We run parcel-sorting halls with thousands of small belt diverters, and we repair them ourselves. For new halls and for spares we need one geared AC servo motor, 100 W, 200 V class, without its drive.

1. Output: 1.5 N m continuous at 600 rpm, 4.5 N m for short peaks, speeds up to 1,000 rpm. Motor to output is 5:1, because our machine programs are scaled to it.
2. Lost motion at the output: 15 minutes of arc at most.
3. Belt pull of 400 N across the shaft, 14.5 mm in front of the mounting face, and 300 N along it toward the motor. Bearings to last 12,000 h at 600 rpm.
4. Mounting: a 42 mm square seat with a 35 mm H7 bore at least 3.5 mm deep and four tapped M4 holes on a 50 mm circle. The pulley has a 10 mm bore, a 3 mm key and an M4 end screw; the shaft tip stands 25 mm from the face.
5. Room: 205 mm long with shaft, 47 mm wide, 60 mm high, leads excepted. Mass up to 1 kg.
6. Our fitters must change a failed motor with hand keys in 15 minutes, leaving gears and belt in place. The motor must also fit our other axes: 38 mm square face, 30 mm pilot 3 mm high, four M3 screws on a 45 mm circle, 8 mm keyed shaft 25 mm long.
7. IP65 except at shaft and plugs; air up to 40 °C.
8. Our drive gives 1.1 A continuous, 4.7 A peak, and 5 V at 0.1 A. It reads 10,000 counts per motor turn over RS-485.
9. Two leads of at least 200 mm leave toward the output and stand a 50 N pull.
10. Nothing need be held when power is off.
11. 5,000 a year, at 240 euros or less each.
12. We expect a maker with machining, winding and assembly, and regular suppliers of castings, forgings, extrusions, pressings, mouldings, sintered parts, gears, heat treatment and electronics.

**Design reasoning**

**What belt and drive ask for**

1. *Motor rating.* With 95 % gear efficiency, the motor must give 1.5 / (5 × 0.95) = 0.32 N m at 3,000 rpm and 4.5 / (5 × 0.95) = 0.95 N m at peak. Its top speed is 5,000 rpm.

**Five to one inside 42 mm**

2. *Planetary stage.* An offset spur pair with an 18-tooth pinion at module 0.4 has its axes 21.6 mm apart. With the motor above, that is 21 + 21.6 + 19 = 62 mm high, over the limit before any lead outlet. A countershaft keeps the axes in line, but in a 35 mm room its second pinion is only about 3.2 mm in radius, and one mesh carries some 660 N. Three planets share the load: 0.95 N m / 3.6 mm / 3 = 88 N per mesh.

3. *Teeth.* An 18-tooth sun, 27-tooth planets and a 72-tooth ring give 1 + 72/18 = 5. Eighteen teeth just avoid undercut, and (18 + 72)/3 is whole, so the planets stand evenly. Root stress is about 88 / (8 × 0.4 × 0.3) = 92 MPa. The sun does not float, so sharing depends on accuracy; one planet taking everything would raise this to 275 MPa. Hence a case-hardened 16MnCr5 sun and through-hardened 100Cr6 planets.

4. *Ring gear.* It is pressed into the aluminium housing with 0.03 mm of interference. Every 10 K of warming takes away about 0.004 mm, so a key backs it up. At peak the key carries 3.8 N m / 17.5 mm = 217 N.

5. *Lost motion.* Sun and planet teeth are 0.01 mm thin, the ring's 0.015. The carrier can move (0.020 + 0.025)/2 = 0.0225 mm on a 9 mm radius, or 8.6 minutes. Needle play of at most 0.014 mm adds 5.3. The ring's press fit takes about one minute back.

**A belt pull ahead of the face**

6. *Straddled carrier.* Two 6201 bearings side by side, 10 mm apart, would load the front one with 400 × (1 + 23.5/10) = 1,340 N, good for only about 4,500 h. I put a 6201 in front of the planets and a floating 6804 behind, 26.5 mm apart. They take 755 N and 355 N. With thrust, the 6201 sees 0.56 × 755 + 1.5 × 300 = 873 N and lasts (7,280/873)³ × 10⁶ / (60 × 600) = 16,000 h.

7. *Shaft and carrier in one piece* of 42CrMo4. The belt bends it most under the 6201: 400 × 23.5 N mm on 12 mm gives 55 MPa. The 11.5 mm circlip groove sees 48 MPa before its notch effect, about 145 with a factor of 3; tempered 42CrMo4 bears some 400 in rotating bending.

**A motor that comes off alone**

8. *Separate input hub.* Cutting the sun on the motor shaft saves a bearing, but changing the motor would open the greased gears, and the motor would fit no other axis. The sun is therefore pressed into a hub with its own 6902. A slit collet and clamp ring grip the 8 mm shaft; its key stays out, which also avoids key play. Other axes need it, so each motor is packed with a loose 3 × 3 × 12 mm key. An M3 screw at 1.3 N m pulls with about 2,200 N and holds at least 0.12 × 2,200 × 8 mm = 2.1 N m against 0.95.

9. *Reaching the clamp.* Each of the adapter's four sides has a plugged hole 9 mm off centre, so one free side is enough. A circlip keeps the slack clamp under the holes. A notch bares 2 mm of the motor face for a lever.

10. *Gear case from square bar.* Housing, band and adapter are almost entirely coaxial seats. A casting would need the same turning, so 6061 bar saves three dies.

**0.32 N m from 1.1 A**

11. *Stator.* Separate teeth wind more easily, but each layer then has twelve pieces to join. The price favours one stamped ring per layer, 84 layers of 0.5 mm. Twelve coils of 56 turns are needle-wound. I estimate 0.30 N m per ampere hot: 0.33 N m at 1.1 A, and about 3.2 A at peak.

12. *Rotor.* Sixteen magnets form eight poles in two rows. Twelve slots and eight poles cog every 15°, so the rows are staggered by 7.5°. The 19 mm front bearing passes the 20.5 mm stator bore, so the rotor comes out with both bearings on.

13. *Frame and bracket* are die-cast A380. If dies cost 45,000 euros and serve three years, that is 3 euros a motor, which I expect to be less than milling the grooves and coil room from solid.

**Counts, heat and water**

14. *Encoder.* A 2,500-line glass disc gives 10,000 counts. It sits next to the rear bearing, which locates the rotor. The board is estimated at 100 °C, so its emitter and detector are 125 °C grades and its supports PPS.

15. *Seals.* Frame and bracket reach an estimated 110 °C, so the gaskets on them are fluoro rubber; the cooler encoder outlet has nitrile. Solid stops fix their squeeze from 1.5 to 1.2 mm.

16. *Leads.* A TPU grip is moulded onto each jacket and shut in by its outlet. It seals the lead and carries the pull. The power lead's grip stands on a gasket over the hot frame and needs a heat-stabilised grade, good to 125 °C. Behind it, the wires end in plugs and a screwed earth tag, so a lead can be replaced without soldering.

**Making**

- Turned bar: housing, band, adapter, carrier, hub, clamp, motor shaft, rotor core, disc hub. Journals are ground.
- Hobbed, hardened and ground: sun and planets. Broached: ring gear.
- Die-cast, then bored: frame and bracket.
- Stamped, baked and ground as a stack: laminations.
- Moulded: insulators, encoder supports, cover, outlets, grips.
- Laser-cut: gaskets.
- From the electronics supplier: link board and encoder board.
- Bought: bearings, seals, circlips, needle cages, pins, magnets, disc, connectors, screws, keys, warning labels.

**Assembly and service**

1. Bake the stack, insulate, wind, solder the link board and shrink the stator into the frame. Then put the phase header in through the frame's window and solder it from the open rear.
2. Fit wave washer, rotor, bracket and oil seal.
3. Fit the encoder. With direct current holding the rotor, set the disc and lock its hub; then close the cover.
4. Screw down the earth, plug in the leads and lower the outlets over their grips. Stick a hot-surface label on each side of the frame.
5. Pin the planets into the carrier and press on the 6804, which shuts the pins in.
6. Fit the 6201 into the housing with its shim and circlip, then the keyed ring gear and the carrier. Add the shaft's shim and circlip, the seal and the band.
7. Add the adapter with hub and clamp, then the motor. Tighten the motor screws before the clamp, then plug the access holes.
8. To change a motor: unplug it, open one access hole, turn the belt until the clamp screw lies under it, slacken the clamp, remove four M3 screws along the frame's grooves with a ball-end key, and draw it back more than 25 mm.

**Check against the brief**

1. Torque and speed: 1.52 and 4.51 N m, 1,000 rpm, by calculation; heating and torque constant to be tested. Continuous torque isn't shown yet: the estimated 0.33 N m leaves 4 % for seal drag, which must be worked out, and the stack lengthened if need be. Ratio 5:1: met.
2. Lost motion: about 14 minutes at the loosest from the tooth sizes, 13 with the ring closed, of 15 allowed; tooth errors to be tested. Just 0.005 mm more play over the two meshes costs a minute, so tooth tolerances must be set first.
3. Loads and bearing life: met by calculation, 16,000 h against 12,000 at the worst bearing. Seal and grease life to be tested; at 110 °C the motor's bearings need a high-temperature grease, not yet specified.
4. Mounting and shaft: met, 42 mm square, pilot 35 h7 × 3, holes on 50; shaft 10 h6 with 3 mm key and M4 thread, tip at 25. The M4 screws have 23.5 mm behind the flange, so they need a short or ball-end key.
5. Room: met, 183 × 42 × 53 mm of 205 × 47 × 60. Mass: estimated 0.9 kg, to be weighed.
6. Motor face and shaft: met (38 mm square, pilot 30 h7 × 3, holes on 45, shaft 8 h6 × 25), with the key for other axes packed loose. The 15-minute change is to be tested on a hot motor, in gloves.
7. IP65 and 40 °C air: to be tested. The joint between motor and adapter has no seal yet and needs one. The frame at about 110 °C burns a hand, so each side of it bears a 20 mm hot-surface label, good to 150 °C, and fitters need heat-resistant gloves to change a hot motor. Whether the buyer agrees or wants a guard is still to be asked. The encoder connector is rated to 105 °C, only 5 K above its estimated surroundings, so a 125 °C type must replace it.
8. Drive: 10,000 counts met; current to be tested. The board's regulator, controller and RS-485 driver aren't in the model yet: their draw on the 0.1 A must be added up, and the buyer's protocol obtained. The winding has no temperature sensor, so the drive must calculate its heating; the buyer has to confirm that it can.
9. Leads: about 250 and 275 mm, toward the output, met. The 50 N pull puts under 2 MPa on a grip; its bond to the jacket is to be tested.
10. Holding: none needed, so there is no brake.
11. Price: not costed; parts and labour must be priced against 240 euros before release. One-piece laminations, cast frame, bar-turned gear case and catalogue bearings serve it.

design.py (build123d, millimetres) builds the pieces and their assembly, and ends with product, the parts list, where each made piece names the folder of its shop programs. Part 1 of 3:

FILE: design.py
"""100 W, 200 V AC servo motor with a 5:1 planetary gearhead.

The axis runs along y and the output face is y = 0. Each piece on the axis is drawn along its own z, which points
to the rear; its own y is up. Names that end in _Y are stations along the axis.
"""
import math

from build123d import *


# ---------------------------------------------------------------- general
LEAD_IN = 0.3  # chamfer on bores, spigots and shaft ends
SLIP = 0.02  # a spigot is this much under its bore
PRESS = 0.03  # the ring gear is this much over its seat
LIGHT_PRESS = 0.02  # steel in steel, ground in a reamed hole: sun gear and rotor core
BEARING_FIT = 0.005  # journals are ground to k5
SLIDING_SEAT = 0.015  # G6: the seats in which a floating bearing or the motor shaft slides
CLEARANCE = {2: 2.4, 2.2: 2.6, 2.5: 2.9, 3: 3.4}  # screw: clearance hole
PITCH = {2: 0.4, 2.5: 0.45, 3: 0.5, 4: 0.7, 6: 1}
CAP_HEAD = {2: 3.8, 2.5: 4.5, 3: 5.5}  # ISO 4762
COUNTERBORE = {2: 4.2, 2.5: 4.8, 3: 6}
BEARINGS = {"6201": (12, 32, 10), "6804": (20, 32, 7), "6902": (15, 28, 7), "698": (8, 19, 6), "696": (6, 15, 5)}  # bore, outside, width
CIRCLIP_T, CIRCLIP_SLOT, SHAFT_GROOVES = 1, 1.1, {10: 9.6, 12: 11.5, 15: 14.3}  # DIN 471
BORE_CLIP_T, BORE_CLIP_SLOT, BORE_GROOVES = 1.2, 1.3, {28: 29.4, 32: 33.7}  # DIN 472
SHIM_T, THIN_SHIM_T = 0.5, 0.2  # DIN 988; those at the output bearing are picked in steps of 0.05 to leave no end float

# ---------------------------------------------------------------- gearhead, outside
GEAR_SQUARE, GEAR_CORNER_D = 42, 56.5
AXIS_Z = GEAR_SQUARE / 2
BAND_Y, ADAPTER_Y, MOTOR_Y = 28, 39, 66
PILOT_D, PILOT_H = 35, 3  # output pilot, 35 h7
FLANGE_T, FLANGE_PCD, FLANGE_HOLE = 4.5, 50, 4.5
WAIST_D, FLUTE_D = 47.5, 8.2
SHAFT_D, SHAFT_L, SHAFT_STEP_Y = 10, 25, -3.5  # output shaft, 10 h6
SHAFT_THREAD, SHAFT_THREAD_L, SHAFT_MOUTH = 4, 9, 5.6
KEY_B, KEY_L, KEY_DEPTH, KEY_Y = 3, 16, 1.8, -14.5  # DIN 6885 A, underneath
KEY_FIT = 0.02  # a keyseat is this much under its key, P9
KEYWAY_B = KEY_B - KEY_FIT
TIE, TIE_L, TIE_SINK = 2.5, 16, 2.7  # the screws that close gearhead and motor
PLUG_THREAD, PLUG_L, PLUG_SINK, PLUG_MOUTH = 6, 5, 0.6, 7
CLAMP_SCREW_Y, CLAMP_OFFSET = 55.5, 9  # the access holes stand over the clamp screw
NOTCH_W, NOTCH_L, NOTCH_DEPTH, NOTCH_R, NOTCH_UP = 5, 3.5, 4, 1.3, 9  # for prying the motor off: it bares 2 mm of the motor's face

# ---------------------------------------------------------------- gearhead, inside
MODULE, PRESSURE_ANGLE, BACKLASH, FACE = 0.4, 20, 0.01, 8  # backlash of sun and planets; with ring and needles, under 13 arcmin at the output
RING_BACKLASH = 0.015  # more, for its press fit closes the ring
SUN_Z, PLANET_Z, PLANETS = 18, 27, 3
RING_Z = SUN_Z + 2 * PLANET_Z
RATIO = 1 + RING_Z / SUN_Z
ORBIT = MODULE * (SUN_Z + PLANET_Z) / 2
CARRIER_TURN = -10
JOURNAL_D, OUT_BEARING_D, OUT_BEARING_W = BEARINGS["6201"]
TAIL_JOURNAL_D, TAIL_BEARING_D, TAIL_BEARING_W = BEARINGS["6804"]  # it floats behind the planets, and takes 355 N
OUT_SEAL_D, OUT_SEAL_W, OUT_SEAL_Y = 30, 5, -2.5
OUT_RIB_D, OUT_BEARING_Y = 27, 4  # the rib that the outer ring stops on
OUT_SHOULDER_Y = OUT_BEARING_Y + OUT_BEARING_W
OUT_CLIP_Y = OUT_SHOULDER_Y + THIN_SHIM_T
CAGE_D, CAGE_Y, CAGE_L, CAGE_BORE, SHOULDER_D, TAIL_SHOULDER_D = 26.5, 16, 16, 11.6, 16.5, 23
TAIL_Y = CAGE_Y + CAGE_L
WINDOW_Y, WINDOW_W, WINDOW_R, WINDOW_FLOOR, END_PLAY = 20.5, 14.4, 2.1, 2.5, 0.2
PIN_D, NEEDLE_D, NEEDLE_L = 4, 1.5, 7  # needle cage K 4 x 7 x 7
PLANET_BORE = PIN_D + 2 * NEEDLE_D + 0.005  # ground to +-0.003, round a pin and needles of 0 to -0.002: 0.002 to 0.014 of play
PIN_Y, PIN_L, PIN_HOLE, PIN_NOTCH = 18, 13.8, PIN_D - 0.015, 4.2  # ground blind holes; the carrier's bearing shuts the pins in
WASHER_D, WASHER_SEAT_D, WASHER_SINK = 7.9, 8.1, 0.4  # each thrust washer lies in a recess of its planet
TOOTH_LEAD_IN = 0.4
WINDOW_L = FACE + 2 * (SHIM_T - WASHER_SINK) + END_PLAY
PLANET_Y = WINDOW_Y + (WINDOW_L - FACE) / 2
RING_D, RING_Y, RING_L, RING_PILOT_L = 35, 20.5, 10, 2
RING_KEY_B, RING_KEY_L, RING_KEY_DEPTH, RING_KEY_Y = 2, 6, 1.2, 24.5  # DIN 6885 A; it finds its slot before the press fit grips
HOUSING_SCREW_R, HOUSING_SCREW_ANGLE = 20.5, 32
SPIGOT_D, SPIGOT_H = 35, 2  # band in the adapter
HUB_D, IN_BEARING_D, IN_BEARING_W = BEARINGS["6902"]
IN_RIB_D, IN_BEARING_Y = 25, 42.5
IN_CLIP_Y = IN_BEARING_Y + IN_BEARING_W
SUN_Y, SUN_FACE, SUN_SHANK_D, SUN_SHANK_L = 20, 9.5, 6, 8
HUB_Y = SUN_Y + SUN_FACE
HUB_NOSE_D, HUB_NOSE_L, HUB_COLLAR_D, HUB_COLLAR_L, HUB_NECK_D = 10.5, 10.5, 17.5, 1, 13
HUB_L, HUB_SLIT_L, SLIT = 32, 11, 1
CLAMP_D, CLAMP_BORE, CLAMP_W, CLAMP_SEAT, CLAMP_SCREW, CLAMP_SCREW_L = 27, 10, 8, 5, 3, 10
CLAMP_FLAT, CLAMP_HINGE = 11.8, 2.8  # the flat balances the screw's side; the slit runs on to leave a hinge
CLAMP_Y = CLAMP_SCREW_Y - CLAMP_W / 2  # between the neck and a circlip, the slack ring stays under the access holes

# ---------------------------------------------------------------- motor, outside
MOTOR_SQUARE, MOTOR_L, MOTOR_FLANGE_T, MOTOR_FLANGE_R = 38, 92, 6, 2.5
MOTOR_PILOT_D, MOTOR_PILOT_H, MOTOR_PCD = 30, 3, 45  # motor face: pilot 30 h7, 4 x 3.4 on 45
MOTOR_SCREW, MOTOR_SCREW_L = 3, 12
BOSS_Y, BRACKET_Y, COVER_Y = 119, 131, 138
SIDE_FLAT, SIDE_STEP, CORNER_R = 22, 0.8, 3
WARNING, WARNING_T, WARNING_Y, WARNING_TURNS = (20, 20), 0.1, 95.5, (0, 180)  # hot-surface labels, on the frame's two side flats
BRACKET_R, BRACKET_DRAFT = 3.5, 0.7
GROOVE_R, GROOVE_DRAFT = 3, 3
LIP_HALF = 14.3  # the lips reach a little way over the screw heads
FRAME_SCREW_AT = 15.3
COVER_NOTCH, COVER_NOTCH_R, COVER_WALL, COVER_EDGE = (12.8, 12.2), 1.5, 1.6, 1
DRAFT = 1
GASKET_T, GASKET_GAP = 1.5, 1.2  # free and squeezed: 12 to 28 % between two moulded faces
OUTLET_WALL, OUTLET_DRAFT, OUTLET_R, OUTLET_EDGE = 1.5, 2, 2, 1.2
BAY_W, BAY_DRAFT, POCKET_W, POCKET_WALL = 10.6, 4, 4.8, 1.2
PAD_W = 4.2  # each screw clamps a solid pad beside the gasket, which fixes its squeeze
POWER_Y, POWER_W, POWER_L, POWER_H, POWER_FOOT = 120.25, 26, 21.5, 11.8, 4.4
POWER_BAY, POWER_LEAD_Z, POWER_SCREW_X, POWER_SCREW, POWER_SCREW_L = 3.5, 5.3, 10.5, 2, 8
SIGNAL_Y, SIGNAL_W, SIGNAL_L, SIGNAL_H, SIGNAL_FOOT = 148.5, 24.6, 17, 8.8, 5.4
SIGNAL_RISE, SIGNAL_LEAD_Z, SIGNAL_LIP = 45, 4.9, 1
SIGNAL_SCREW_X, SIGNAL_SCREW_Y, SIGNAL_SCREW, SIGNAL_SCREW_L = 9.2, 151, 2.2, 13
LEAD_D, BOOT_D, BOOT_TIP_D, BOOT_L = 6.3, 8.6, 7.8, 4.5
GRIP_W, GRIP_SQUEEZE = 11.6, 0.15  # the block moulded onto each jacket, which the outlet shuts in: it takes pull, push and twist

# ---------------------------------------------------------------- motor, inside
MOTOR_SHAFT_D, FRONT_BEARING_D, FRONT_BEARING_W = BEARINGS["698"]  # it passes the stator's bore on the rotor, and floats
REAR_JOURNAL_D, REAR_BEARING_D, REAR_BEARING_W = BEARINGS["696"]  # it locates the rotor, next to the code disc
MOTOR_SHAFT_Y, MOTOR_KEY_L, MOTOR_THREAD, MOTOR_THREAD_L = MOTOR_Y - 25, 12.5, 3, 6  # motor shaft 8 h6 x 25
MOTOR_KEY_AT = 8.5  # the keyway stays empty in a clamp hub; a loose key 3 x 3 x 12 for other axes is packed with each motor, and is not drawn
OIL_SEAL_D, OIL_SEAL_W, FRAME_RIB_D, FRONT_BEARING_Y, REAR_BEARING_Y = 14, 4, 12, 69, 130
BEARING_BOSS_D, COIL_ROOM_D, FRAME_POCKET_D, FRAME_POCKET_Y = 23.5, 34.2, 33.2, 70.5
STATOR_D, STATOR_BORE, STACK_Y, STACK_L, SHEET = 35, 20.5, 79.5, 42, 0.5
TEETH, TOOTH_W, TOOTH_BACK, YOKE, SLOT_MOUTH = 12, 2.5, 11, 15.6, 1.4
STACK_D = STATOR_D + 0.05
PEG_R, PEG_HOLE, PEG_D, PEG_L = 16.3, 1, 0.9, 1.5  # the sheets are stacked on pins; the insulators' pegs then take these holes
INSULATOR_T, INSULATOR_H, INSULATOR_D, INSULATOR_BORE = 2, 4.5, 34, 20.4  # 2 mm of creepage from the end turns to the iron
LINER_T, LINER_FLAP = 0.2, 2.2  # each flap is folded up the side of its coil, for the same 2 mm
COIL_PLAY, COIL_TAIL_D, COIL_TAIL_AT = 0.02, 0.65, (12, 1.2)
TURNS, WIRE_D, NEEDLE_LANE = 56, 0.28, 1  # 68 % fill, 0.3 N m an ampere when hot; the winding needle passes between two coils
LINK_BOARD_D, LINK_BOARD_BORE, BOARD_T, COIL_PAD_HOLE = INSULATOR_D, 21, 1, 0.8
LINK_BOARD_Y = STACK_Y + STACK_L + INSULATOR_H
HEADER, HEADER_H, HEADER_Y, HEADER_PITCH, HEADER_PIN, HEADER_TAIL = (10, 4.4), 6, 126.9, 2.5, 0.64, 3  # its tails lie on the link board
HEADER_ROOM, HEADER_DEPTH, PHASE_PLUG_H = (8.4, 3), 4.8, 7.3
HEADER_WINDOW, HEADER_WINDOW_R = (11, 4.6), 1.25
ROTOR_D, CORE_D, CORE_BORE, COLLAR_D, BAND_T, GLUE = 19.9, 15.2, 9, 11, 0.15, 0.03
POLES, MAGNET_ARC, MAGNET_EDGE, STAGGER = 8, 43, 0.85, 7.5
EARTH_X, EARTH_Y, EARTH_SCREW, EARTH_SCREW_L, TAG_T, LOCK_T = 8.6, 126.6, 2.5, 4, 0.4, 0.4
TAG_L, BARREL_D, BARREL_L, TAG_TURN, MOTOR_WIRE_D = 7.7, 2.5, 3.5, 233, 1.3
BRACKET_SPIGOT_H, BRACKET_BOSS_D, BRACKET_POCKET_D, BRACKET_POCKET_DEPTH, BRACKET_HOLE = 1.5, 20, 31, 3, 10
WAVE_D, WAVE_BORE, WAVE_T, WAVE_H = 18.6, 15.3, 0.25, 1  # the wave washer, at its working height
CAST_DRAFT = 3

# ---------------------------------------------------------------- encoder
STUB_D, STUB_END_Y, CENTRE_HOLE, HUB_SCREW, HUB_SCREW_L = 5, 147, 2.5, 2, 2.5
ENCODER_D, BASE_T, BASE_BORE, BASE_SPIGOT_H = 29, 1.5, 7.6, 1.2
ENCODER_SCREW_R, ENCODER_SCREW, ENCODER_SCREW_L = 12.3, 2, 12
DUST_RING_D, DUST_RING_BORE, DUST_RING_H, EAR_D = 24, 21.6, 6.7, 4.4
ENCODER_BOARD_Y = COVER_Y + BASE_T + DUST_RING_H
KEY_NOTCH, TAPE_W, TAPE_T, TAPE_ARC = (5, 4, 4), 6, 0.07, 50  # the hub screw is reached through the dust ring, which is then taped shut
DOWEL_D, DOWEL_L, DOWEL_BOSS_D, DOWEL_ANGLE = 1.5, 1, 3, 150  # pins on the dust ring locate it on the base, and the board on it
ENCODER_BOARD_HOLE, BOARD_SCREW_HOLE, EMITTER_PAD_HOLE, BOARD_TAB_W = 7.4, 2.2, 0.6, 13.4
DISC_D, DISC_BORE, DISC_T, DISC_Y, TRACK_R = 19, 7, 0.7, 144, 8  # bonded under a microscope: track within 0.005, edge of U opposite the hub screw
DISC_HUB_D, DISC_HUB_Y, DISC_HUB_L = 10, 140.2, 9  # its neck stands out of the board, where it is gripped to set the detector's gap and phase U
EMITTER_D, EMITTER_H, HOLDER_D, HOLDER_H, EMITTER_LEG_D, EMITTER_LEG_GAP, EMITTER_LEG_R = 3, 3.5, 5, 2.2, 0.45, 1.5, 13
DETECTOR, DETECTOR_H = (5, 4), 1.2
SOCKET, SOCKET_ROOM, SOCKET_DEPTH, SOCKET_PITCH, SOCKET_MOUTH_R = (8, 3.4, 4.2), (6.8, 2.4), 3, 1.25, 16.4  # PicoBlade, 5 pins; it opens upward
SOCKET_Y, BOARD_PLUG = ENCODER_BOARD_Y + BOARD_T + SOCKET[1] / 2, (8, 3.2, 1)
COVER_SCREW_AT, COVER_SCREW, COVER_SCREW_L, COVER_SCREW_SINK, COVER_TUBE_D = (15.3, 8.2), 2, 20, 4, 4.4
COVER_WINDOW, COVER_RIB_W, COVER_RIB_H, COVER_RIB_FLOOR = (10.6, 6.4), 4.4, 8.3, 1  # the plug goes in through the window
COVER_STOP_D = 2  # four feet that fix the gasket's squeeze

# ---------------------------------------------------------------- leads and plugs
PLUG_PITCH, PLUG_WALL, PLUG_BODY_L, PLUG_LENGTH, SILO = 4.2, 0.7, 15, 23.7, 3.7
CONTACT_D, CONTACT_FROM, CONTACT_L = 2, 6, 16
POWER_PLUG = ((-16.5, -74, 40), (-24.5, -81, 18), (-0.9, 0.5, 0))  # wire end, nose, side of the latch
SIGNAL_PLUG = ((-24, -86, 42.5), (-38.5, -86, 24), (-0.8, -0.35, 0.5))
POWER_ARCH = [(-2, 97, 52), (-4, 86, 64), (-7, 78, 77), (-11.5, 61, 98), (-13.5, 44, 109), (-15, 17, 115), (-19.5, -3, 111.5), (-22.5, -16, 103.5), (-23.5, -25, 96), (-24, -34, 83), (-22.5, -42, 72.5), (-20, -53, 62), (-17.5, -60, 56)]
SIGNAL_ARCH = [(-3, 130, 62), (-8, 108, 76), (-5.5, 71, 92), (-4.5, 41, 104), (-7.5, 16, 111), (-12, -3, 108), (-15.5, -18, 100.5), (-17.5, -28, 94), (-15.5, -46, 82.5), (-15.5, -59, 71.5), (-16, -73, 59), (-20.5, -81, 48)]
POWER_BOW, MARKER_L = (-15, -67, 48.5), 5  # the loose power wires pass here; the white one wears a marker sleeve
SLEEVE_D, SHRINK_D, TAIL_D, CORE_WIRE_D, SIGNAL_WIRE_D = 7.2, 8.8, 5.6, 1.8, 0.9
STRAP_W, STRAP_T, STRAP_HEAD, STRAP_TAIL = 2.5, 1, (4.5, 3.6, 4.5), 7

BAND_L, ADAPTER_L = ADAPTER_Y - BAND_Y, MOTOR_Y - ADAPTER_Y
FRAME_L, BRACKET_L = BRACKET_Y - MOTOR_Y, COVER_Y - BRACKET_Y
COVER_L = MOTOR_Y + MOTOR_L - COVER_Y - GASKET_GAP
MOTOR_TOP = AXIS_Z + MOTOR_SQUARE / 2
UP = (Align.CENTER, Align.CENTER, Align.MIN)
DOWN = (Align.CENTER, Align.CENTER, Align.MAX)


# ================================================================ sketches that several pieces use
def polar(radius, angle):
    return radius * math.cos(math.radians(angle)), radius * math.sin(math.radians(angle))


def circle_of(radius, count, first):
    return [polar(radius, first + 360 * k / count) for k in range(count)]


def corners_of(x, y):
    return [(x, y), (-x, y), (-x, -y), (x, -y)]


FLANGE_HOLES = circle_of(FLANGE_PCD / 2, 4, 45)
HOUSING_SCREWS = circle_of(HOUSING_SCREW_R, 4, HOUSING_SCREW_ANGLE)
MOTOR_HOLES = circle_of(MOTOR_PCD / 2, 4, 45)
PLANET_PINS = circle_of(ORBIT, PLANETS, 90)
FRAME_SCREWS = corners_of(FRAME_SCREW_AT, FRAME_SCREW_AT)
COVER_SCREWS = corners_of(*COVER_SCREW_AT)
COVER_STOPS = corners_of(MOTOR_SQUARE / 2 - COVER_NOTCH_R, COVER_NOTCH[1] - COVER_NOTCH_R)
ENCODER_SCREWS = circle_of(ENCODER_SCREW_R, 2, 0)
DOWELS = circle_of(ENCODER_SCREW_R, 2, DOWEL_ANGLE)
PEGS = circle_of(PEG_R, 3, 0)
TAPPED = {2: (4.6, 5.2), 2.5: (9.5, 11.5), 3: (7.5, 9.5)}  # blind holes: depth of thread and of the drilling


def chamfered(profile):
    """A turned outline of (diameter, z) or (diameter, z, chamfer) corners, with the chamfers drawn out."""
    points = []
    for k, (d, z, *size) in enumerate(profile):
        if not size:
            points.append((d, z))
            continue
        for other in (profile[k - 1], profile[(k + 1) % len(profile)]):
            share = size[0] / math.hypot((other[0] - d) / 2, other[1] - z)
            points.append((d + (other[0] - d) * share, z + (other[1] - z) * share))
    return points


def half_section(profile):
    with BuildSketch(Plane.XZ) as section:
        Polygon(*[(d / 2, z) for d, z in chamfered(profile)], align=None)
    return section.sketch


def bore_section(profile):
    """The room inside a stepped bore, with the lead-ins at its mouths."""
    wide, (first, last) = 2 * GEAR_SQUARE, (profile[0][1], profile[-1][1])
    return half_section([(0, first), *chamfered([(wide, first), *profile, (wide, last)])[1:-1], (0, last)])


def gear_outline(teeth, addendum=1.0, dedendum=1.25, thinner=BACKLASH):
    """Involute spur teeth, the first on +x."""
    pitch_r, alpha = MODULE * teeth / 2, math.radians(PRESSURE_ANGLE)
    base_r, tip_r, root_r = pitch_r * math.cos(alpha), pitch_r + addendum * MODULE, pitch_r - dedendum * MODULE

    def flank(radius, centre, side):
        roll = math.acos(min(base_r / radius, 1))
        half = (math.pi * MODULE / 2 - thinner) / (2 * pitch_r) + math.tan(alpha) - alpha - math.tan(roll) + roll
        return polar(radius, centre + side * math.degrees(half))

    foot_r, step = max(base_r, root_r), 360 / teeth
    with BuildSketch() as outline:
        with BuildLine():
            for centre in (step * k for k in range(teeth)):
                for side in (-1, 1):
                    ThreePointArc(*[flank(r, centre, side) for r in (foot_r, pitch_r, tip_r)])
                    if foot_r > root_r:
                        Line(flank(root_r, centre, side), flank(foot_r, centre, side))
                Line(flank(tip_r, centre, -1), flank(tip_r, centre, 1))
                Line(flank(root_r, centre, 1), flank(root_r, centre + step, -1))
        make_face()
    return outline.sketch


# ================================================================ gearhead
HOUSING_FRONT = [(GEAR_CORNER_D, 0, LEAD_IN), (PILOT_D - SLIP, 0), (PILOT_D - SLIP, -PILOT_H, 0.5)]
HOUSING_REAR = [(WAIST_D, BAND_Y), (WAIST_D, FLANGE_T), (GEAR_CORNER_D, FLANGE_T, LEAD_IN)]
HOUSING_SEAL_BORE = [(OUT_SEAL_D, -PILOT_H, LEAD_IN), (OUT_SEAL_D, OUT_SEAL_Y + OUT_SEAL_W), (OUT_RIB_D, OUT_SEAL_Y + OUT_SEAL_W)]
HOUSING_BORE = [(OUT_RIB_D, OUT_BEARING_Y), (OUT_BEARING_D, OUT_BEARING_Y), (OUT_BEARING_D, RING_Y, LEAD_IN), (RING_D, RING_Y), (RING_D, BAND_Y, LEAD_IN)]
HOUSING_GROOVE_Y = OUT_CLIP_Y + BORE_CLIP_T - BORE_CLIP_SLOT  # the clip bears on its rear wall
KEY_SLOT_B, KEY_SLOT_R = RING_KEY_B + SLIP, RING_D / 2 + RING_KEY_B - RING_KEY_DEPTH  # its round end begins at the key's top


def make_output_housing():
    with BuildPart() as housing:
        revolve(half_section(HOUSING_REAR + HOUSING_FRONT + HOUSING_SEAL_BORE + HOUSING_BORE), Axis.Z)
        Box(GEAR_SQUARE, GEAR_SQUARE, 4 * BAND_Y, mode=Mode.INTERSECT)
        with Locations((0, 0, HOUSING_GROOVE_Y)):
            Cylinder(BORE_GROOVES[OUT_BEARING_D] / 2, BORE_CLIP_SLOT, align=UP, mode=Mode.SUBTRACT)
        with BuildSketch(Plane.XY.offset(FLANGE_T)):  # flutes for the mounting screws
            with Locations(*FLANGE_HOLES):
                Circle(FLUTE_D / 2)
        extrude(amount=BAND_Y, mode=Mode.SUBTRACT)
        with Locations(Plane.XY.reverse()), Locations(*FLANGE_HOLES):
            CounterSinkHole(FLANGE_HOLE / 2, FLANGE_HOLE / 2 + LEAD_IN, BAND_Y, 90)
        with Locations(Plane.XY.offset(BAND_Y)), Locations(*HOUSING_SCREWS):
            Cylinder(TIE / 2, TAPPED[TIE][0], align=DOWN, mode=Mode.SUBTRACT)
            Cylinder((TIE - PITCH[TIE]) / 2, TAPPED[TIE][1], align=DOWN, mode=Mode.SUBTRACT)
        with BuildSketch(Plane.XY.offset(RING_Y)):  # slot for the ring gear's key
            SlotCenterPoint((0, OUT_BEARING_D / 2 + 1), (0, KEY_SLOT_R), KEY_SLOT_B)
        extrude(amount=BAND_Y, mode=Mode.SUBTRACT)
    return housing.part


RING_SEAT_L, TAIL_SEAT_D = RING_Y + RING_L + END_PLAY - BAND_Y, TAIL_BEARING_D + SLIDING_SEAT
BAND_BORE = [(RING_D, 0, LEAD_IN), (RING_D, RING_SEAT_L), (TAIL_SEAT_D, RING_SEAT_L, LEAD_IN), (TAIL_SEAT_D, BAND_L + SPIGOT_H, LEAD_IN)]
BAND_REAR = [(SPIGOT_D - SLIP, BAND_L + SPIGOT_H, LEAD_IN), (SPIGOT_D - SLIP, BAND_L), (GEAR_CORNER_D, BAND_L)]


def make_band():
    with BuildPart() as band:
        revolve(half_section([*BAND_REAR, (GEAR_CORNER_D, 0, LEAD_IN), *BAND_BORE]), Axis.Z)
        Box(GEAR_SQUARE, GEAR_SQUARE, 4 * BAND_L, mode=Mode.INTERSECT)
        with Locations(Plane.XY.offset(BAND_L)), Locations(*HOUSING_SCREWS):
            CounterBoreHole(CLEARANCE[TIE] / 2, COUNTERBORE[TIE] / 2, TIE_SINK)
        with Locations(Plane.XY.reverse()), Locations(*FLANGE_HOLES):
            CounterBoreHole(CLEARANCE[TIE] / 2, COUNTERBORE[TIE] / 2, TIE_SINK)
    return band.part


ADAPTER_RECESS_Z, ADAPTER_SEAT_Z, ADAPTER_ROOM_Z = SPIGOT_H + END_PLAY, IN_BEARING_Y - ADAPTER_Y, IN_CLIP_Y + 3.4 - ADAPTER_Y
ADAPTER_RECESS = [(SPIGOT_D, 0, LEAD_IN), (SPIGOT_D, ADAPTER_RECESS_Z), (IN_RIB_D, ADAPTER_RECESS_Z)]
ADAPTER_BORE = [(IN_RIB_D, ADAPTER_SEAT_Z), (IN_BEARING_D, ADAPTER_SEAT_Z), (IN_BEARING_D, ADAPTER_ROOM_Z, LEAD_IN), (MOTOR_PILOT_D, ADAPTER_ROOM_Z), (MOTOR_PILOT_D, ADAPTER_L, LEAD_IN)]
ACCESS_DEPTH = 15
ACCESS_THREAD_L = PLUG_SINK + PLUG_L + 1.5 * PITCH[PLUG_THREAD]  # it ends before a plug can reach the clamp ring
ACCESS_HOLES = [Rot(0, 0, 90 * k) * Pos(CLAMP_OFFSET, GEAR_SQUARE / 2, CLAMP_SCREW_Y - ADAPTER_Y) * Rot(-90, 0, 0) for k in range(4)]


def make_adapter():
    with BuildPart() as adapter:
        revolve(half_section([(GEAR_CORNER_D, ADAPTER_L, LEAD_IN), (GEAR_CORNER_D, 0)] + ADAPTER_RECESS + ADAPTER_BORE), Axis.Z)
        Box(GEAR_SQUARE, GEAR_SQUARE, 4 * ADAPTER_L, mode=Mode.INTERSECT)
        with Locations((0, 0, IN_CLIP_Y - ADAPTER_Y)):
            Cylinder(BORE_GROOVES[IN_BEARING_D] / 2, BORE_CLIP_SLOT, align=UP, mode=Mode.SUBTRACT)
        with Locations(*FLANGE_HOLES):
            Cylinder(TIE / 2, TAPPED[TIE][0], align=UP, mode=Mode.SUBTRACT)
            Cylinder((TIE - PITCH[TIE]) / 2, TAPPED[TIE][1], align=UP, mode=Mode.SUBTRACT)
        with Locations(Plane.XY.offset(ADAPTER_L)), Locations(*MOTOR_HOLES):
            Cylinder(MOTOR_SCREW / 2, TAPPED[MOTOR_SCREW][0], align=DOWN, mode=Mode.SUBTRACT)
            Cylinder((MOTOR_SCREW - PITCH[MOTOR_SCREW]) / 2, TAPPED[MOTOR_SCREW][1], align=DOWN, mode=Mode.SUBTRACT)
        with Locations(*ACCESS_HOLES):
            CounterSinkHole(PLUG_THREAD / 2, PLUG_MOUTH / 2, ACCESS_THREAD_L, 90)
            Hole((PLUG_THREAD - PITCH[PLUG_THREAD]) / 2, ACCESS_DEPTH)
        with BuildSketch(Plane.XY.offset(ADAPTER_L)):
            with Locations((GEAR_SQUARE / 2, NOTCH_UP)):
                RectangleRounded(2 * NOTCH_DEPTH, NOTCH_W, NOTCH_R)
        extrude(amount=-NOTCH_L, mode=Mode.SUBTRACT)
    return adapter.part


OUT_GROOVE_Y = OUT_BEARING_Y - SHIM_T - CIRCLIP_T  # the clip bears on its front wall
OUT_SEAT_D, CARRIER_SEAT_D, TAIL_END_Y = JOURNAL_D + BEARING_FIT, TAIL_JOURNAL_D + BEARING_FIT, TAIL_Y + TAIL_BEARING_W
CARRIER_SHAFT = [(SHAFT_D, -SHAFT_L, 0.5), (SHAFT_D, SHAFT_STEP_Y), (OUT_SEAT_D, SHAFT_STEP_Y, 0.5), (OUT_SEAT_D, OUT_SHOULDER_Y), (SHOULDER_D, OUT_SHOULDER_Y), (SHOULDER_D, CAGE_Y, 0.5), (CAGE_D, CAGE_Y, LEAD_IN)]
CARRIER_TAIL = [(CAGE_D, TAIL_Y - 0.5, LEAD_IN), (TAIL_SHOULDER_D, TAIL_Y - 0.5), (TAIL_SHOULDER_D, TAIL_Y), (CARRIER_SEAT_D, TAIL_Y), (CARRIER_SEAT_D, TAIL_END_Y, 0.5)]
CAGE_FLOOR_Y = SUN_Y - 0.5
CARRIER_BORE = [(CAGE_BORE, TAIL_END_Y, LEAD_IN), (CAGE_BORE, CAGE_FLOOR_Y)]
SHAFT_DRILL_L = SHAFT_THREAD_L + 2.5


def make_carrier():
    with BuildPart() as carrier:
        revolve(half_section([(0, -SHAFT_L), *CARRIER_SHAFT, *CARRIER_TAIL, *CARRIER_BORE, (0, CAGE_FLOOR_Y)]), Axis.Z)
        with BuildSketch(Plane.XY.offset(OUT_GROOVE_Y)):
            Circle(JOURNAL_D)
            Circle(SHAFT_GROOVES[JOURNAL_D] / 2, mode=Mode.SUBTRACT)
        extrude(amount=CIRCLIP_SLOT, mode=Mode.SUBTRACT)
        with Locations(Plane.XY.offset(-SHAFT_L).reverse()):
            CounterSinkHole(SHAFT_THREAD / 2, SHAFT_MOUTH / 2, SHAFT_THREAD_L, 90)
            Hole((SHAFT_THREAD - PITCH[SHAFT_THREAD]) / 2, SHAFT_DRILL_L)
        with BuildSketch(Plane.XZ.offset(SHAFT_D / 2 - KEY_DEPTH)):
            with Locations((0, KEY_Y)):
                SlotOverall(KEY_L, KEYWAY_B, rotation=90)
        extrude(amount=KEY_B, mode=Mode.SUBTRACT)
        for k in range(PLANETS):
            with BuildSketch(Rot(0, 0, 180 + 360 * k / PLANETS) * Pos(0, -WINDOW_FLOOR) * Rot(90, 0, 0)):
                with Locations((0, WINDOW_Y + WINDOW_L / 2)):
                    RectangleRounded(WINDOW_W, WINDOW_L, WINDOW_R)
            extrude(amount=CAGE_D, mode=Mode.SUBTRACT)
        with BuildSketch(Plane.XY.offset(TAIL_Y)):  # the pins go in through notches in the bearing's seat
            with PolarLocations(ORBIT + PIN_NOTCH / 2, PLANETS, 90):
                SlotCenterToCenter(PIN_NOTCH, PIN_NOTCH)
        extrude(amount=TAIL_BEARING_W, mode=Mode.SUBTRACT)
        with Locations(Plane.XY.offset(PIN_Y)), Locations(*PLANET_PINS):
            Cylinder(PIN_HOLE / 2, CAGE_L, align=UP, mode=Mode.SUBTRACT)
    return carrier.part


RING_PRESS_END = BAND_Y - RING_Y  # behind it the ring centres the band
RING_OUTSIDE = [(RING_D - SLIP, 0, LEAD_IN), (RING_D - SLIP, RING_PILOT_L), (RING_D + PRESS, RING_PILOT_L + 0.5), (RING_D + PRESS, RING_PRESS_END - 0.5), (RING_D - SLIP, RING_PRESS_END), (RING_D - SLIP, RING_L, LEAD_IN)]
RING_INSIDE = [(MODULE * (RING_Z - 2) - 0.1, RING_L, 2 * TOOTH_LEAD_IN), (MODULE * (RING_Z - 2) - 0.1, 0)]
RING_KEYSEAT = (0, RING_D / 2 - RING_KEY_DEPTH, RING_KEY_Y - RING_Y)


def ring_gear_opening():
    return gear_outline(RING_Z, addendum=1.25, dedendum=1.0, thinner=-RING_BACKLASH)


def make_ring_gear():
    with BuildPart() as ring:
        revolve(half_section(RING_OUTSIDE + RING_INSIDE), Axis.Z)
        extrude(ring_gear_opening(), RING_L, dir=(0, 0, 1), mode=Mode.SUBTRACT)
        with BuildSketch(Plane(RING_KEYSEAT, x_dir=(0, 0, 1), z_dir=(0, 1, 0))):
            SlotOverall(RING_KEY_L, RING_KEY_B - KEY_FIT)
        extrude(amount=RING_KEY_B, mode=Mode.SUBTRACT)
    return ring.part


PLANET_TIP_D, SUN_TIP_D = MODULE * (PLANET_Z + 2), MODULE * (SUN_Z + 2)
PLANET_RIM = [(PLANET_TIP_D + 0.1, 0, TOOTH_LEAD_IN), (PLANET_TIP_D + 0.1, FACE, TOOTH_LEAD_IN)]
PLANET_INSIDE = [(WASHER_SEAT_D, FACE), (WASHER_SEAT_D, FACE - WASHER_SINK), (PLANET_BORE, FACE - WASHER_SINK, 0.15), (PLANET_BORE, WASHER_SINK, 0.15), (WASHER_SEAT_D, WASHER_SINK), (WASHER_SEAT_D, 0)]


def make_planet():
    with BuildPart() as planet:
        extrude(gear_outline(PLANET_Z), FACE, dir=(0, 0, 1))
        revolve(half_section(PLANET_RIM + PLANET_INSIDE), Axis.Z, mode=Mode.INTERSECT)
    return planet.part


SUN_SHANK = [(SUN_SHANK_D + LIGHT_PRESS, SUN_FACE + SUN_SHANK_L, LEAD_IN), (SUN_SHANK_D + LIGHT_PRESS, SUN_FACE)]
SUN_NOSE = 2 * TOOTH_LEAD_IN  # it leads the sun in between the planets


def make_sun_gear():
    with BuildPart() as sun:
        extrude(gear_outline(SUN_Z), SUN_FACE, dir=(0, 0, 1))
        revolve(half_section([(0, 0), (SUN_TIP_D + 0.1, 0, SUN_NOSE), (SUN_TIP_D + 0.1, SUN_FACE), (0, SUN_FACE)]), Axis.Z, mode=Mode.INTERSECT)
        revolve(half_section([(0, SUN_FACE + SUN_SHANK_L), *SUN_SHANK, (0, SUN_FACE)]), Axis.Z)
    return sun.part


HUB_COLLAR_Z, HUB_CLAMP_Z, HUB_FLOOR_Z = IN_CLIP_Y - HUB_Y, CLAMP_Y - HUB_Y, MOTOR_SHAFT_Y - 0.8 - HUB_Y
HUB_GROOVES = {HUB_D: IN_BEARING_Y - HUB_Y - CIRCLIP_T, CLAMP_BORE: HUB_CLAMP_Z + CLAMP_W}
HUB_SEAT_D, COLLET_D, COLLET_BORE = HUB_D + BEARING_FIT, CLAMP_BORE - SLIP / 2, MOTOR_SHAFT_D + SLIDING_SEAT
HUB_FRONT = [(HUB_NOSE_D, 0, LEAD_IN), (HUB_NOSE_D, HUB_NOSE_L), (HUB_SEAT_D, HUB_NOSE_L, LEAD_IN), (HUB_SEAT_D, HUB_COLLAR_Z), (HUB_COLLAR_D, HUB_COLLAR_Z)]
HUB_REAR = [(HUB_COLLAR_D, HUB_COLLAR_Z + HUB_COLLAR_L), (HUB_NECK_D, HUB_COLLAR_Z + HUB_COLLAR_L), (HUB_NECK_D, HUB_CLAMP_Z), (COLLET_D, HUB_CLAMP_Z), (COLLET_D, HUB_L, LEAD_IN)]
HUB_BORE = [(COLLET_BORE, HUB_L, LEAD_IN), (COLLET_BORE, HUB_FLOOR_Z), (SUN_SHANK_D, HUB_FLOOR_Z), (SUN_SHANK_D, 0, LEAD_IN)]


def make_input_hub():
    with BuildPart() as hub:
        revolve(half_section(HUB_FRONT + HUB_REAR + HUB_BORE), Axis.Z)
        for d, z in HUB_GROOVES.items():
            with BuildSketch(Plane.XY.offset(z)):
                Circle(d)
                Circle(SHAFT_GROOVES[d] / 2, mode=Mode.SUBTRACT)
            extrude(amount=CIRCLIP_SLOT, mode=Mode.SUBTRACT)
        with Locations((0, 0, HUB_L)):
            Box(2 * HUB_D, SLIT, HUB_SLIT_L, align=DOWN, mode=Mode.SUBTRACT)
    return hub.part


CLAMP_PROFILE = [(CLAMP_D, 0, LEAD_IN), (CLAMP_D, CLAMP_W, LEAD_IN), (CLAMP_BORE, CLAMP_W, LEAD_IN), (CLAMP_BORE, 0, LEAD_IN)]
CLAMP_SCREW_SEAT = Pos(CLAMP_OFFSET, CLAMP_SEAT, CLAMP_W / 2) * Rot(-90, 0, 0)


def make_clamp_ring():
    with BuildPart() as clamp:
        revolve(half_section(CLAMP_PROFILE), Axis.Z)
        with Locations((-CLAMP_FLAT, 0)):
            Box(CLAMP_D, CLAMP_D, 3 * CLAMP_W, align=(Align.MAX, Align.CENTER, Align.CENTER), mode=Mode.SUBTRACT)
        with Locations((CLAMP_HINGE - CLAMP_FLAT, 0)):
            Box(CLAMP_D, SLIT, 3 * CLAMP_W, align=(Align.MIN, Align.CENTER, Align.CENTER), mode=Mode.SUBTRACT)
        with BuildSketch(Plane(CLAMP_SCREW_SEAT)):  # the head's pocket, open to the rim between two cheeks
            with Locations((CLAMP_OFFSET / 2, 0)):
                SlotCenterToCenter(CLAMP_OFFSET, COUNTERBORE[CLAMP_SCREW])
        extrude(amount=CLAMP_D, mode=Mode.SUBTRACT)
        with Locations(CLAMP_SCREW_SEAT):
            Cylinder(CLEARANCE[CLAMP_SCREW] / 2, CLAMP_SEAT, align=DOWN, mode=Mode.SUBTRACT)
            Cylinder(CLAMP_SCREW / 2, CLAMP_D, align=DOWN, mode=Mode.SUBTRACT)
    return clamp.part


# ================================================================ motor
FRAME_SEAL_Z, FRAME_SEAT_Z, FRAME_STACK_Z = OIL_SEAL_W - MOTOR_PILOT_H, FRONT_BEARING_Y - WAVE_H - MOTOR_Y, STACK_Y - MOTOR_Y
FRAME_BOSS_Z, FRAME_SEAT_D = FRAME_STACK_Z - INSULATOR_H - 0.5, FRONT_BEARING_D + SLIDING_SEAT
FRAME_PILOT = [(MOTOR_PILOT_D - SLIP, 0), (MOTOR_PILOT_D - SLIP, -MOTOR_PILOT_H, LEAD_IN)]
FRAME_SEAL_BORE = [(OIL_SEAL_D, -MOTOR_PILOT_H, LEAD_IN), (OIL_SEAL_D, FRAME_SEAL_Z), (FRAME_RIB_D, FRAME_SEAL_Z)]
FRAME_BORE = [(FRAME_RIB_D, FRAME_SEAT_Z), (FRAME_SEAT_D, FRAME_SEAT_Z), (FRAME_SEAT_D, FRAME_BOSS_Z, 0.5), (COIL_ROOM_D, FRAME_BOSS_Z), (COIL_ROOM_D, FRAME_STACK_Z), (STATOR_D, FRAME_STACK_Z), (STATOR_D, FRAME_L, LEAD_IN)]
OUTLET_HOLES = [(side * POWER_SCREW_X, MOTOR_SQUARE / 2, POWER_Y - MOTOR_Y) for side in (-1, 1)]
OUTLET_TAPPED = (3, 3.6)  # blind, for they lie outside the gasket
EARTH_HOLE, HEADER_AT = (-EARTH_X, MOTOR_SQUARE / 2, EARTH_Y - MOTOR_Y), (0, MOTOR_SQUARE / 2, HEADER_Y - MOTOR_Y)
FRAME_TOP_DEPTH = 7


def cored_ring(inside, outside, mouth, floor):
    """Section of a ring-shaped pocket with draft, from its mouth to its floor."""
    lean = 2 * abs(mouth - floor) * math.tan(math.radians(CAST_DRAFT))
    return half_section([(inside, mouth), (outside, mouth), (outside - lean, floor, 0.6), (inside + lean, floor, 0.6)])


def frame_section():
    half, (screw, _) = MOTOR_SQUARE / 2, MOTOR_HOLES[0]
    with BuildSketch() as section:
        RectangleRounded(MOTOR_SQUARE - 2 * SIDE_STEP, MOTOR_SQUARE, CORNER_R)
        flat = SIDE_FLAT / 2
        Polygon((half, -flat), (half, flat), (half - 2 * SIDE_STEP, flat + SIDE_STEP), (2 * SIDE_STEP - half, flat + SIDE_STEP), (-half, flat), (-half, -flat), (2 * SIDE_STEP - half, -flat - SIDE_STEP), (half - 2 * SIDE_STEP, -flat - SIDE_STEP), align=None)
        with BuildSketch(mode=Mode.PRIVATE) as grooves:  # room for the flange screws and their ball-end key
            with Locations((screw, screw)):
                Circle(GROOVE_R)
            foot = screw - GROOVE_R
            Polygon((screw, foot), (half, foot - (half - screw) * math.tan(math.radians(GROOVE_DRAFT))), (half, half), (LIP_HALF, half), (LIP_HALF, screw), (screw, screw), align=None)
            mirror(about=Plane.YZ)
            mirror(about=Plane.XZ)
        add(grooves.sketch, mode=Mode.SUBTRACT)
    return section.sketch


def frame_body():
    """The outside of the frame behind the motor face."""
    with BuildPart() as body:
        with BuildSketch():
            RectangleRounded(MOTOR_SQUARE, MOTOR_SQUARE, MOTOR_FLANGE_R)
        extrude(amount=MOTOR_FLANGE_T)
        extrude(frame_section(), FRAME_L, dir=(0, 0, 1))
        with BuildSketch(Plane.XY.offset(BOSS_Y - MOTOR_Y)):
            RectangleRounded(MOTOR_SQUARE, MOTOR_SQUARE, BRACKET_R)
        extrude(amount=BRACKET_Y - BOSS_Y)
    return body.part


def make_motor_frame():
    with BuildPart() as frame:
        add(frame_body())
        revolve(half_section([(0, 0), *FRAME_PILOT, (0, -MOTOR_PILOT_H)]), Axis.Z)
        revolve(bore_section(FRAME_SEAL_BORE + FRAME_BORE), Axis.Z, mode=Mode.SUBTRACT)
        revolve(cored_ring(BEARING_BOSS_D, FRAME_POCKET_D, FRAME_BOSS_Z, FRAME_POCKET_Y - MOTOR_Y), Axis.Z, mode=Mode.SUBTRACT)
        with Locations(*MOTOR_HOLES):
            Cylinder(CLEARANCE[MOTOR_SCREW] / 2, MOTOR_FLANGE_T, align=UP, mode=Mode.SUBTRACT)
        with Locations(Plane.XY.offset(FRAME_L)), Locations(*FRAME_SCREWS):
            Cylinder(TIE / 2, BRACKET_Y - BOSS_Y, align=DOWN, mode=Mode.SUBTRACT)
        with BuildSketch(Plane(HEADER_AT, x_dir=(1, 0, 0), z_dir=(0, 1, 0))):
            RectangleRounded(*HEADER_WINDOW, HEADER_WINDOW_R)
        extrude(amount=-FRAME_TOP_DEPTH, mode=Mode.SUBTRACT)
        with Locations(Plane(EARTH_HOLE, z_dir=(0, 1, 0))):
            Hole(EARTH_SCREW / 2, FRAME_TOP_DEPTH)
        with Locations(*[Plane(place, z_dir=(0, 1, 0)) for place in OUTLET_HOLES]):
            Hole(POWER_SCREW / 2, OUTLET_TAPPED[0])
            Hole((POWER_SCREW - PITCH[POWER_SCREW]) / 2, OUTLET_TAPPED[1])
    return frame.part


BRACKET_SEAT_Z = REAR_BEARING_Y + REAR_BEARING_W - BRACKET_Y
BRACKET_SPIGOT = [(STATOR_D - SLIP, 0), (STATOR_D - SLIP, -BRACKET_SPIGOT_H, LEAD_IN)]
BRACKET_BORE = [(REAR_BEARING_D + SLIP, -BRACKET_SPIGOT_H, LEAD_IN), (REAR_BEARING_D + SLIP, BRACKET_SEAT_Z), (BRACKET_HOLE, BRACKET_SEAT_Z), (BRACKET_HOLE, BRACKET_L)]


def bracket_body(start=0.0, end=BRACKET_L):
    with BuildPart() as body:
        with BuildSketch(Plane.XY.offset(start)):
            RectangleRounded(MOTOR_SQUARE, MOTOR_SQUARE, BRACKET_R)
        extrude(amount=end - start, taper=BRACKET_DRAFT)
    return body.part


def make_rear_bracket():
    with BuildPart() as bracket:
        add(bracket_body())
        revolve(half_section([(0, 0), *BRACKET_SPIGOT, (0, -BRACKET_SPIGOT_H)]), Axis.Z)
        revolve(bore_section(BRACKET_BORE), Axis.Z, mode=Mode.SUBTRACT)
        revolve(cored_ring(BRACKET_BOSS_D, BRACKET_POCKET_D, -BRACKET_SPIGOT_H, BRACKET_POCKET_DEPTH), Axis.Z, mode=Mode.SUBTRACT)
        with Locations(Plane.XY.offset(BRACKET_L)):
            with Locations(*FRAME_SCREWS):
                CounterBoreHole(CLEARANCE[TIE] / 2, COUNTERBORE[TIE] / 2, TIE_SINK)
            with Locations(*ENCODER_SCREWS):
                Hole(ENCODER_SCREW / 2)
            with Locations(*COVER_SCREWS):
                Hole(COVER_SCREW / 2, TAPPED[COVER_SCREW][0])
                Hole((COVER_SCREW - PITCH[COVER_SCREW]) / 2, TAPPED[COVER_SCREW][1])
    return bracket.part


def beside_lane(s, lane):
    """A point `s` along the tooth on +x, at the edge of a lane of that width down the middle of the slot."""
    half = math.radians(180 / TEETH)
    return s, s * math.tan(half) - lane / 2 / math.cos(half)


def about_slot(corners):
    """Corners beside the tooth on +x, as far as the middle of the yoke, and their mirror images, with the slot turned onto +x."""
    side = [tuple(Vector(*p).rotate(Axis.Z, -180 / TEETH))[:2] for p in corners]
    return [*side, *[(x, -y) for x, y in side[-2::-1]]]


def slot_walls(wall=0.0):
    back, side, yoke = TOOTH_BACK + wall, TOOTH_W / 2 + wall, YOKE - wall
    return [(back, side), (yoke, side), beside_lane(yoke, 0)]


def slot_outline():
    """A winding slot on +x, open toward the axis."""
    mouth = STATOR_BORE / 2 - 1
    return [(mouth, -SLOT_MOUTH / 2), *about_slot([beside_lane(TOOTH_BACK, SLOT_MOUTH), *slot_walls()]), (mouth, SLOT_MOUTH / 2)]


def toothed_ring(outside, bore, tip_r=0.0):
    with BuildSketch() as ring:
        Circle(outside / 2)
        Circle(bore / 2, mode=Mode.SUBTRACT)
        with PolarLocations(0, TEETH, 180 / TEETH):
            Polygon(*slot_outline(), align=None, mode=Mode.SUBTRACT)
        if tip_r:  # the liner is folded round these corners
            fillet([v for v in ring.vertices() if abs(math.hypot(v.X, v.Y) - math.hypot(*beside_lane(TOOTH_BACK, SLOT_MOUTH))) < 0.01], tip_r)
    return ring.sketch


def make_lamination():
    with BuildPart() as lamination:
        extrude(toothed_ring(STACK_D, STATOR_BORE), SHEET, dir=(0, 0, 1))
        with Locations(*PEGS):
            Hole(PEG_HOLE / 2)
    return lamination.part


def make_insulator():
    outline = toothed_ring(INSULATOR_D, INSULATOR_BORE, 0.3)
    with BuildPart() as insulator:
        extrude(outline, INSULATOR_T, dir=(0, 0, 1))
        with BuildSketch(Plane.XY.offset(INSULATOR_T)):  # the walls that keep the end turns in
            add(outline)
            with PolarLocations((TOOTH_BACK + YOKE) / 2, TEETH):
                Rectangle(YOKE - TOOTH_BACK, TOOTH_W + 0.2, mode=Mode.SUBTRACT)
        extrude(amount=INSULATOR_H - INSULATOR_T)
        with Locations(*PEGS):
            Cone(PEG_D / 2 - 0.05, PEG_D / 2, PEG_L, align=DOWN)
    return insulator.part


def make_link_board():
    with BuildPart() as board:
        Cylinder(LINK_BOARD_D / 2, BOARD_T, align=UP)
        Hole(LINK_BOARD_BORE / 2)
        with Locations(*[pad for pair in coil_pads() for pad in pair]):
            Hole(COIL_PAD_HOLE / 2)
    return board.part


def coil_pads():
    """Start and end of each coil on the link board, from the top round."""
    s, t = COIL_TAIL_AT
    return [[tuple(Vector(s, side * t).rotate(Axis.Z, 90 + 360 * k / TEETH))[:2] for side in (-1, 1)] for k in range(TEETH)]


SHAFT_COLLAR_Z, SHAFT_CORE_Z = FRONT_BEARING_Y + FRONT_BEARING_W - MOTOR_SHAFT_Y, STACK_Y - MOTOR_SHAFT_Y
SHAFT_REAR_Z, MOTOR_SHAFT_L = REAR_BEARING_Y - MOTOR_SHAFT_Y, STUB_END_Y - MOTOR_SHAFT_Y
SHAFT_STUB_Z = SHAFT_REAR_Z + REAR_BEARING_W + 0.5
SHAFT_SEAT_Z = FRONT_BEARING_Y - MOTOR_SHAFT_Y

FRONT_SEAT_D, CORE_SEAT_D, REAR_SEAT_D = MOTOR_SHAFT_D + BEARING_FIT, CORE_BORE + LIGHT_PRESS, REAR_JOURNAL_D + BEARING_FIT
SHAFT_END_D, STUB_FIT_D = MOTOR_SHAFT_D - 0.005, STUB_D - SLIP / 2  # h6 and g6
MOTOR_SHAFT_FRONT = [(SHAFT_END_D, 0, 0.5), (SHAFT_END_D, SHAFT_SEAT_Z - 0.5), (FRONT_SEAT_D, SHAFT_SEAT_Z), (FRONT_SEAT_D, SHAFT_COLLAR_Z), (COLLAR_D, SHAFT_COLLAR_Z)]
MOTOR_SHAFT_REAR = [
    (COLLAR_D, SHAFT_CORE_Z), (CORE_SEAT_D, SHAFT_CORE_Z), (CORE_SEAT_D, SHAFT_CORE_Z + STACK_L, LEAD_IN), (MOTOR_SHAFT_D, SHAFT_CORE_Z + STACK_L),
    (MOTOR_SHAFT_D, SHAFT_REAR_Z), (REAR_SEAT_D, SHAFT_REAR_Z), (REAR_SEAT_D, SHAFT_STUB_Z, LEAD_IN), (STUB_FIT_D, SHAFT_STUB_Z), (STUB_FIT_D, MOTOR_SHAFT_L, LEAD_IN)]


def make_motor_shaft():
    with BuildPart() as shaft:
        revolve(half_section([(0, 0), *MOTOR_SHAFT_FRONT, *MOTOR_SHAFT_REAR, (CENTRE_HOLE, MOTOR_SHAFT_L), (0, MOTOR_SHAFT_L - CENTRE_HOLE / 2)]), Axis.Z)
        with Locations(Plane.XY.reverse()):
            CounterSinkHole(MOTOR_THREAD / 2, MOTOR_THREAD / 2 + LEAD_IN, MOTOR_THREAD_L, 90)
            Hole((MOTOR_THREAD - PITCH[MOTOR_THREAD]) / 2, MOTOR_THREAD_L + 2)
        with BuildSketch(Plane.XZ.offset(MOTOR_SHAFT_D / 2 - KEY_DEPTH)):
            with Locations((0, MOTOR_KEY_AT)):
                SlotOverall(MOTOR_KEY_L, KEYWAY_B, rotation=90)
        extrude(amount=KEY_B, mode=Mode.SUBTRACT)
    return shaft.part


CORE_PROFILE = [(CORE_D - 2 * GLUE, 0, LEAD_IN), (CORE_D - 2 * GLUE, STACK_L, LEAD_IN), (CORE_BORE, STACK_L, LEAD_IN), (CORE_BORE, 0, LEAD_IN)]


def make_rotor_core():  # solid in place of laminated: the magnets' flux stands still in it
    with BuildPart() as core:
        revolve(half_section(CORE_PROFILE), Axis.Z)
    return core.part


# ================================================================ encoder
DISC_HUB_SEAT_Z = DISC_Y - DISC_HUB_Y
DISC_HUB_OUTSIDE = [(DISC_BORE - 2 * GLUE, DISC_HUB_L, 0.2), (DISC_BORE - 2 * GLUE, DISC_HUB_SEAT_Z), (DISC_HUB_D, DISC_HUB_SEAT_Z), (DISC_HUB_D, 0, 0.2)]
DISC_HUB_BORE = [(STUB_D, 0, 0.2), (STUB_D, DISC_HUB_L)]
HUB_SCREW_TIP = Pos(0, STUB_FIT_D / 2, DISC_HUB_SEAT_Z / 2) * Rot(-90, 0, 0)


def make_disc_hub():
    with BuildPart() as hub:
        revolve(half_section(DISC_HUB_OUTSIDE + DISC_HUB_BORE), Axis.Z)
        with Locations(HUB_SCREW_TIP):
            Cylinder(HUB_SCREW / 2, STUB_D + 1, mode=Mode.SUBTRACT)
    return hub.part


def make_encoder_base():
    with BuildPart() as base:
        Cylinder(ENCODER_D / 2, BASE_T, align=UP)
        Cylinder(BRACKET_HOLE / 2 - SLIP, BASE_SPIGOT_H, align=DOWN)
        chamfer(base.faces().sort_by(Axis.Z)[0].edges(), LEAD_IN)
        with BuildSketch(Plane.XY.offset(BASE_T)):  # the emitter's holder, open toward its legs
            with Locations((0, -TRACK_R)):
                Circle(HOLDER_D / 2)
                Circle(EMITTER_D / 2 + GLUE, mode=Mode.SUBTRACT)
                Rectangle(EMITTER_LEG_GAP + 2 * EMITTER_LEG_D, HOLDER_D, align=(Align.CENTER, Align.MAX), mode=Mode.SUBTRACT)
        extrude(amount=HOLDER_H)
        Hole(BASE_BORE / 2)
        with Locations(*ENCODER_SCREWS):
            Hole(CLEARANCE[ENCODER_SCREW] / 2)
        with Locations(*DOWELS):
            Hole(DOWEL_D / 2)
    return base.part


LEG_NOTCH = (EMITTER_LEG_GAP + 2 * EMITTER_LEG_D, 4, 1)  # the emitter's legs pass under the dust ring


def dust_ring_notches():
    with BuildPart() as notches:
        for side, size in ((-1, LEG_NOTCH), (1, KEY_NOTCH)):
            with Locations((0, side * DUST_RING_D / 2)):
                Box(*size, align=UP)
    return notches.part


def make_dust_ring():
    with BuildPart() as ring:
        with BuildSketch():
            Circle(DUST_RING_D / 2)
            with Locations(*ENCODER_SCREWS):
                Circle(EAR_D / 2)
            with Locations(*DOWELS):
                Circle(DOWEL_BOSS_D / 2)
        extrude(amount=DUST_RING_H, taper=DRAFT / 2)
        with BuildSketch():
            Circle(DUST_RING_BORE / 2)
            with Locations(*ENCODER_SCREWS):
                Circle(EAR_D / 2, mode=Mode.SUBTRACT)
        extrude(amount=DUST_RING_H, taper=DRAFT / 2, mode=Mode.SUBTRACT)
        with BuildSketch():
            with Locations(*ENCODER_SCREWS):
                Circle(CLEARANCE[ENCODER_SCREW] / 2)
        extrude(amount=DUST_RING_H, taper=DRAFT / 2, mode=Mode.SUBTRACT)
        add(dust_ring_notches(), mode=Mode.SUBTRACT)
        with Locations(Plane.XY.offset(-DOWEL_L)), Locations(*DOWELS):
            add(make_dowel(DOWEL_D - 2 * SLIP, DUST_RING_H + 2 * DOWEL_L, LEAD_IN))
    return ring.part


EMITTER_PADS = [(side * EMITTER_LEG_GAP / 2, -EMITTER_LEG_R) for side in (-1, 1)]


def make_encoder_board():
    with BuildPart() as board:
        with BuildSketch():
            Circle(ENCODER_D / 2)
            Rectangle(BOARD_TAB_W, SOCKET_MOUTH_R, align=(Align.CENTER, Align.MIN))  # the tab brings the socket up to the cover's window
        extrude(amount=BOARD_T)
        Hole(ENCODER_BOARD_HOLE / 2)
        for places, d in ((ENCODER_SCREWS, BOARD_SCREW_HOLE), (DOWELS, DOWEL_D), (EMITTER_PADS, EMITTER_PAD_HOLE)):
            with Locations(*places):
                Hole(d / 2)
    return board.part


def cover_outline(inset=0.0):
    with BuildSketch() as outline:
        Rectangle(MOTOR_SQUARE - 2 * inset, 2 * (COVER_NOTCH[1] - inset))
        Rectangle(2 * (COVER_NOTCH[0] - inset), MOTOR_SQUARE - 2 * inset)
        inner = [v for v in outline.vertices() if max(abs(v.X), abs(v.Y)) < COVER_NOTCH[0] + 0.1]
        fillet([v for v in outline.vertices() if v not in inner], max(COVER_NOTCH_R - inset, 0.8))
        fillet([v for v in outline.vertices() if max(abs(v.X), abs(v.Y)) < COVER_NOTCH[0] - inset + 0.1], COVER_NOTCH_R + inset / 2)
    return outline.sketch


COVER_TOP_Z = SIGNAL_SCREW_Y - COVER_Y - GASKET_GAP
COVER_DRAFT = 0.6
COVER_FLAT = MOTOR_SQUARE / 2 - 0.25  # the outlet's seat, square to its slide
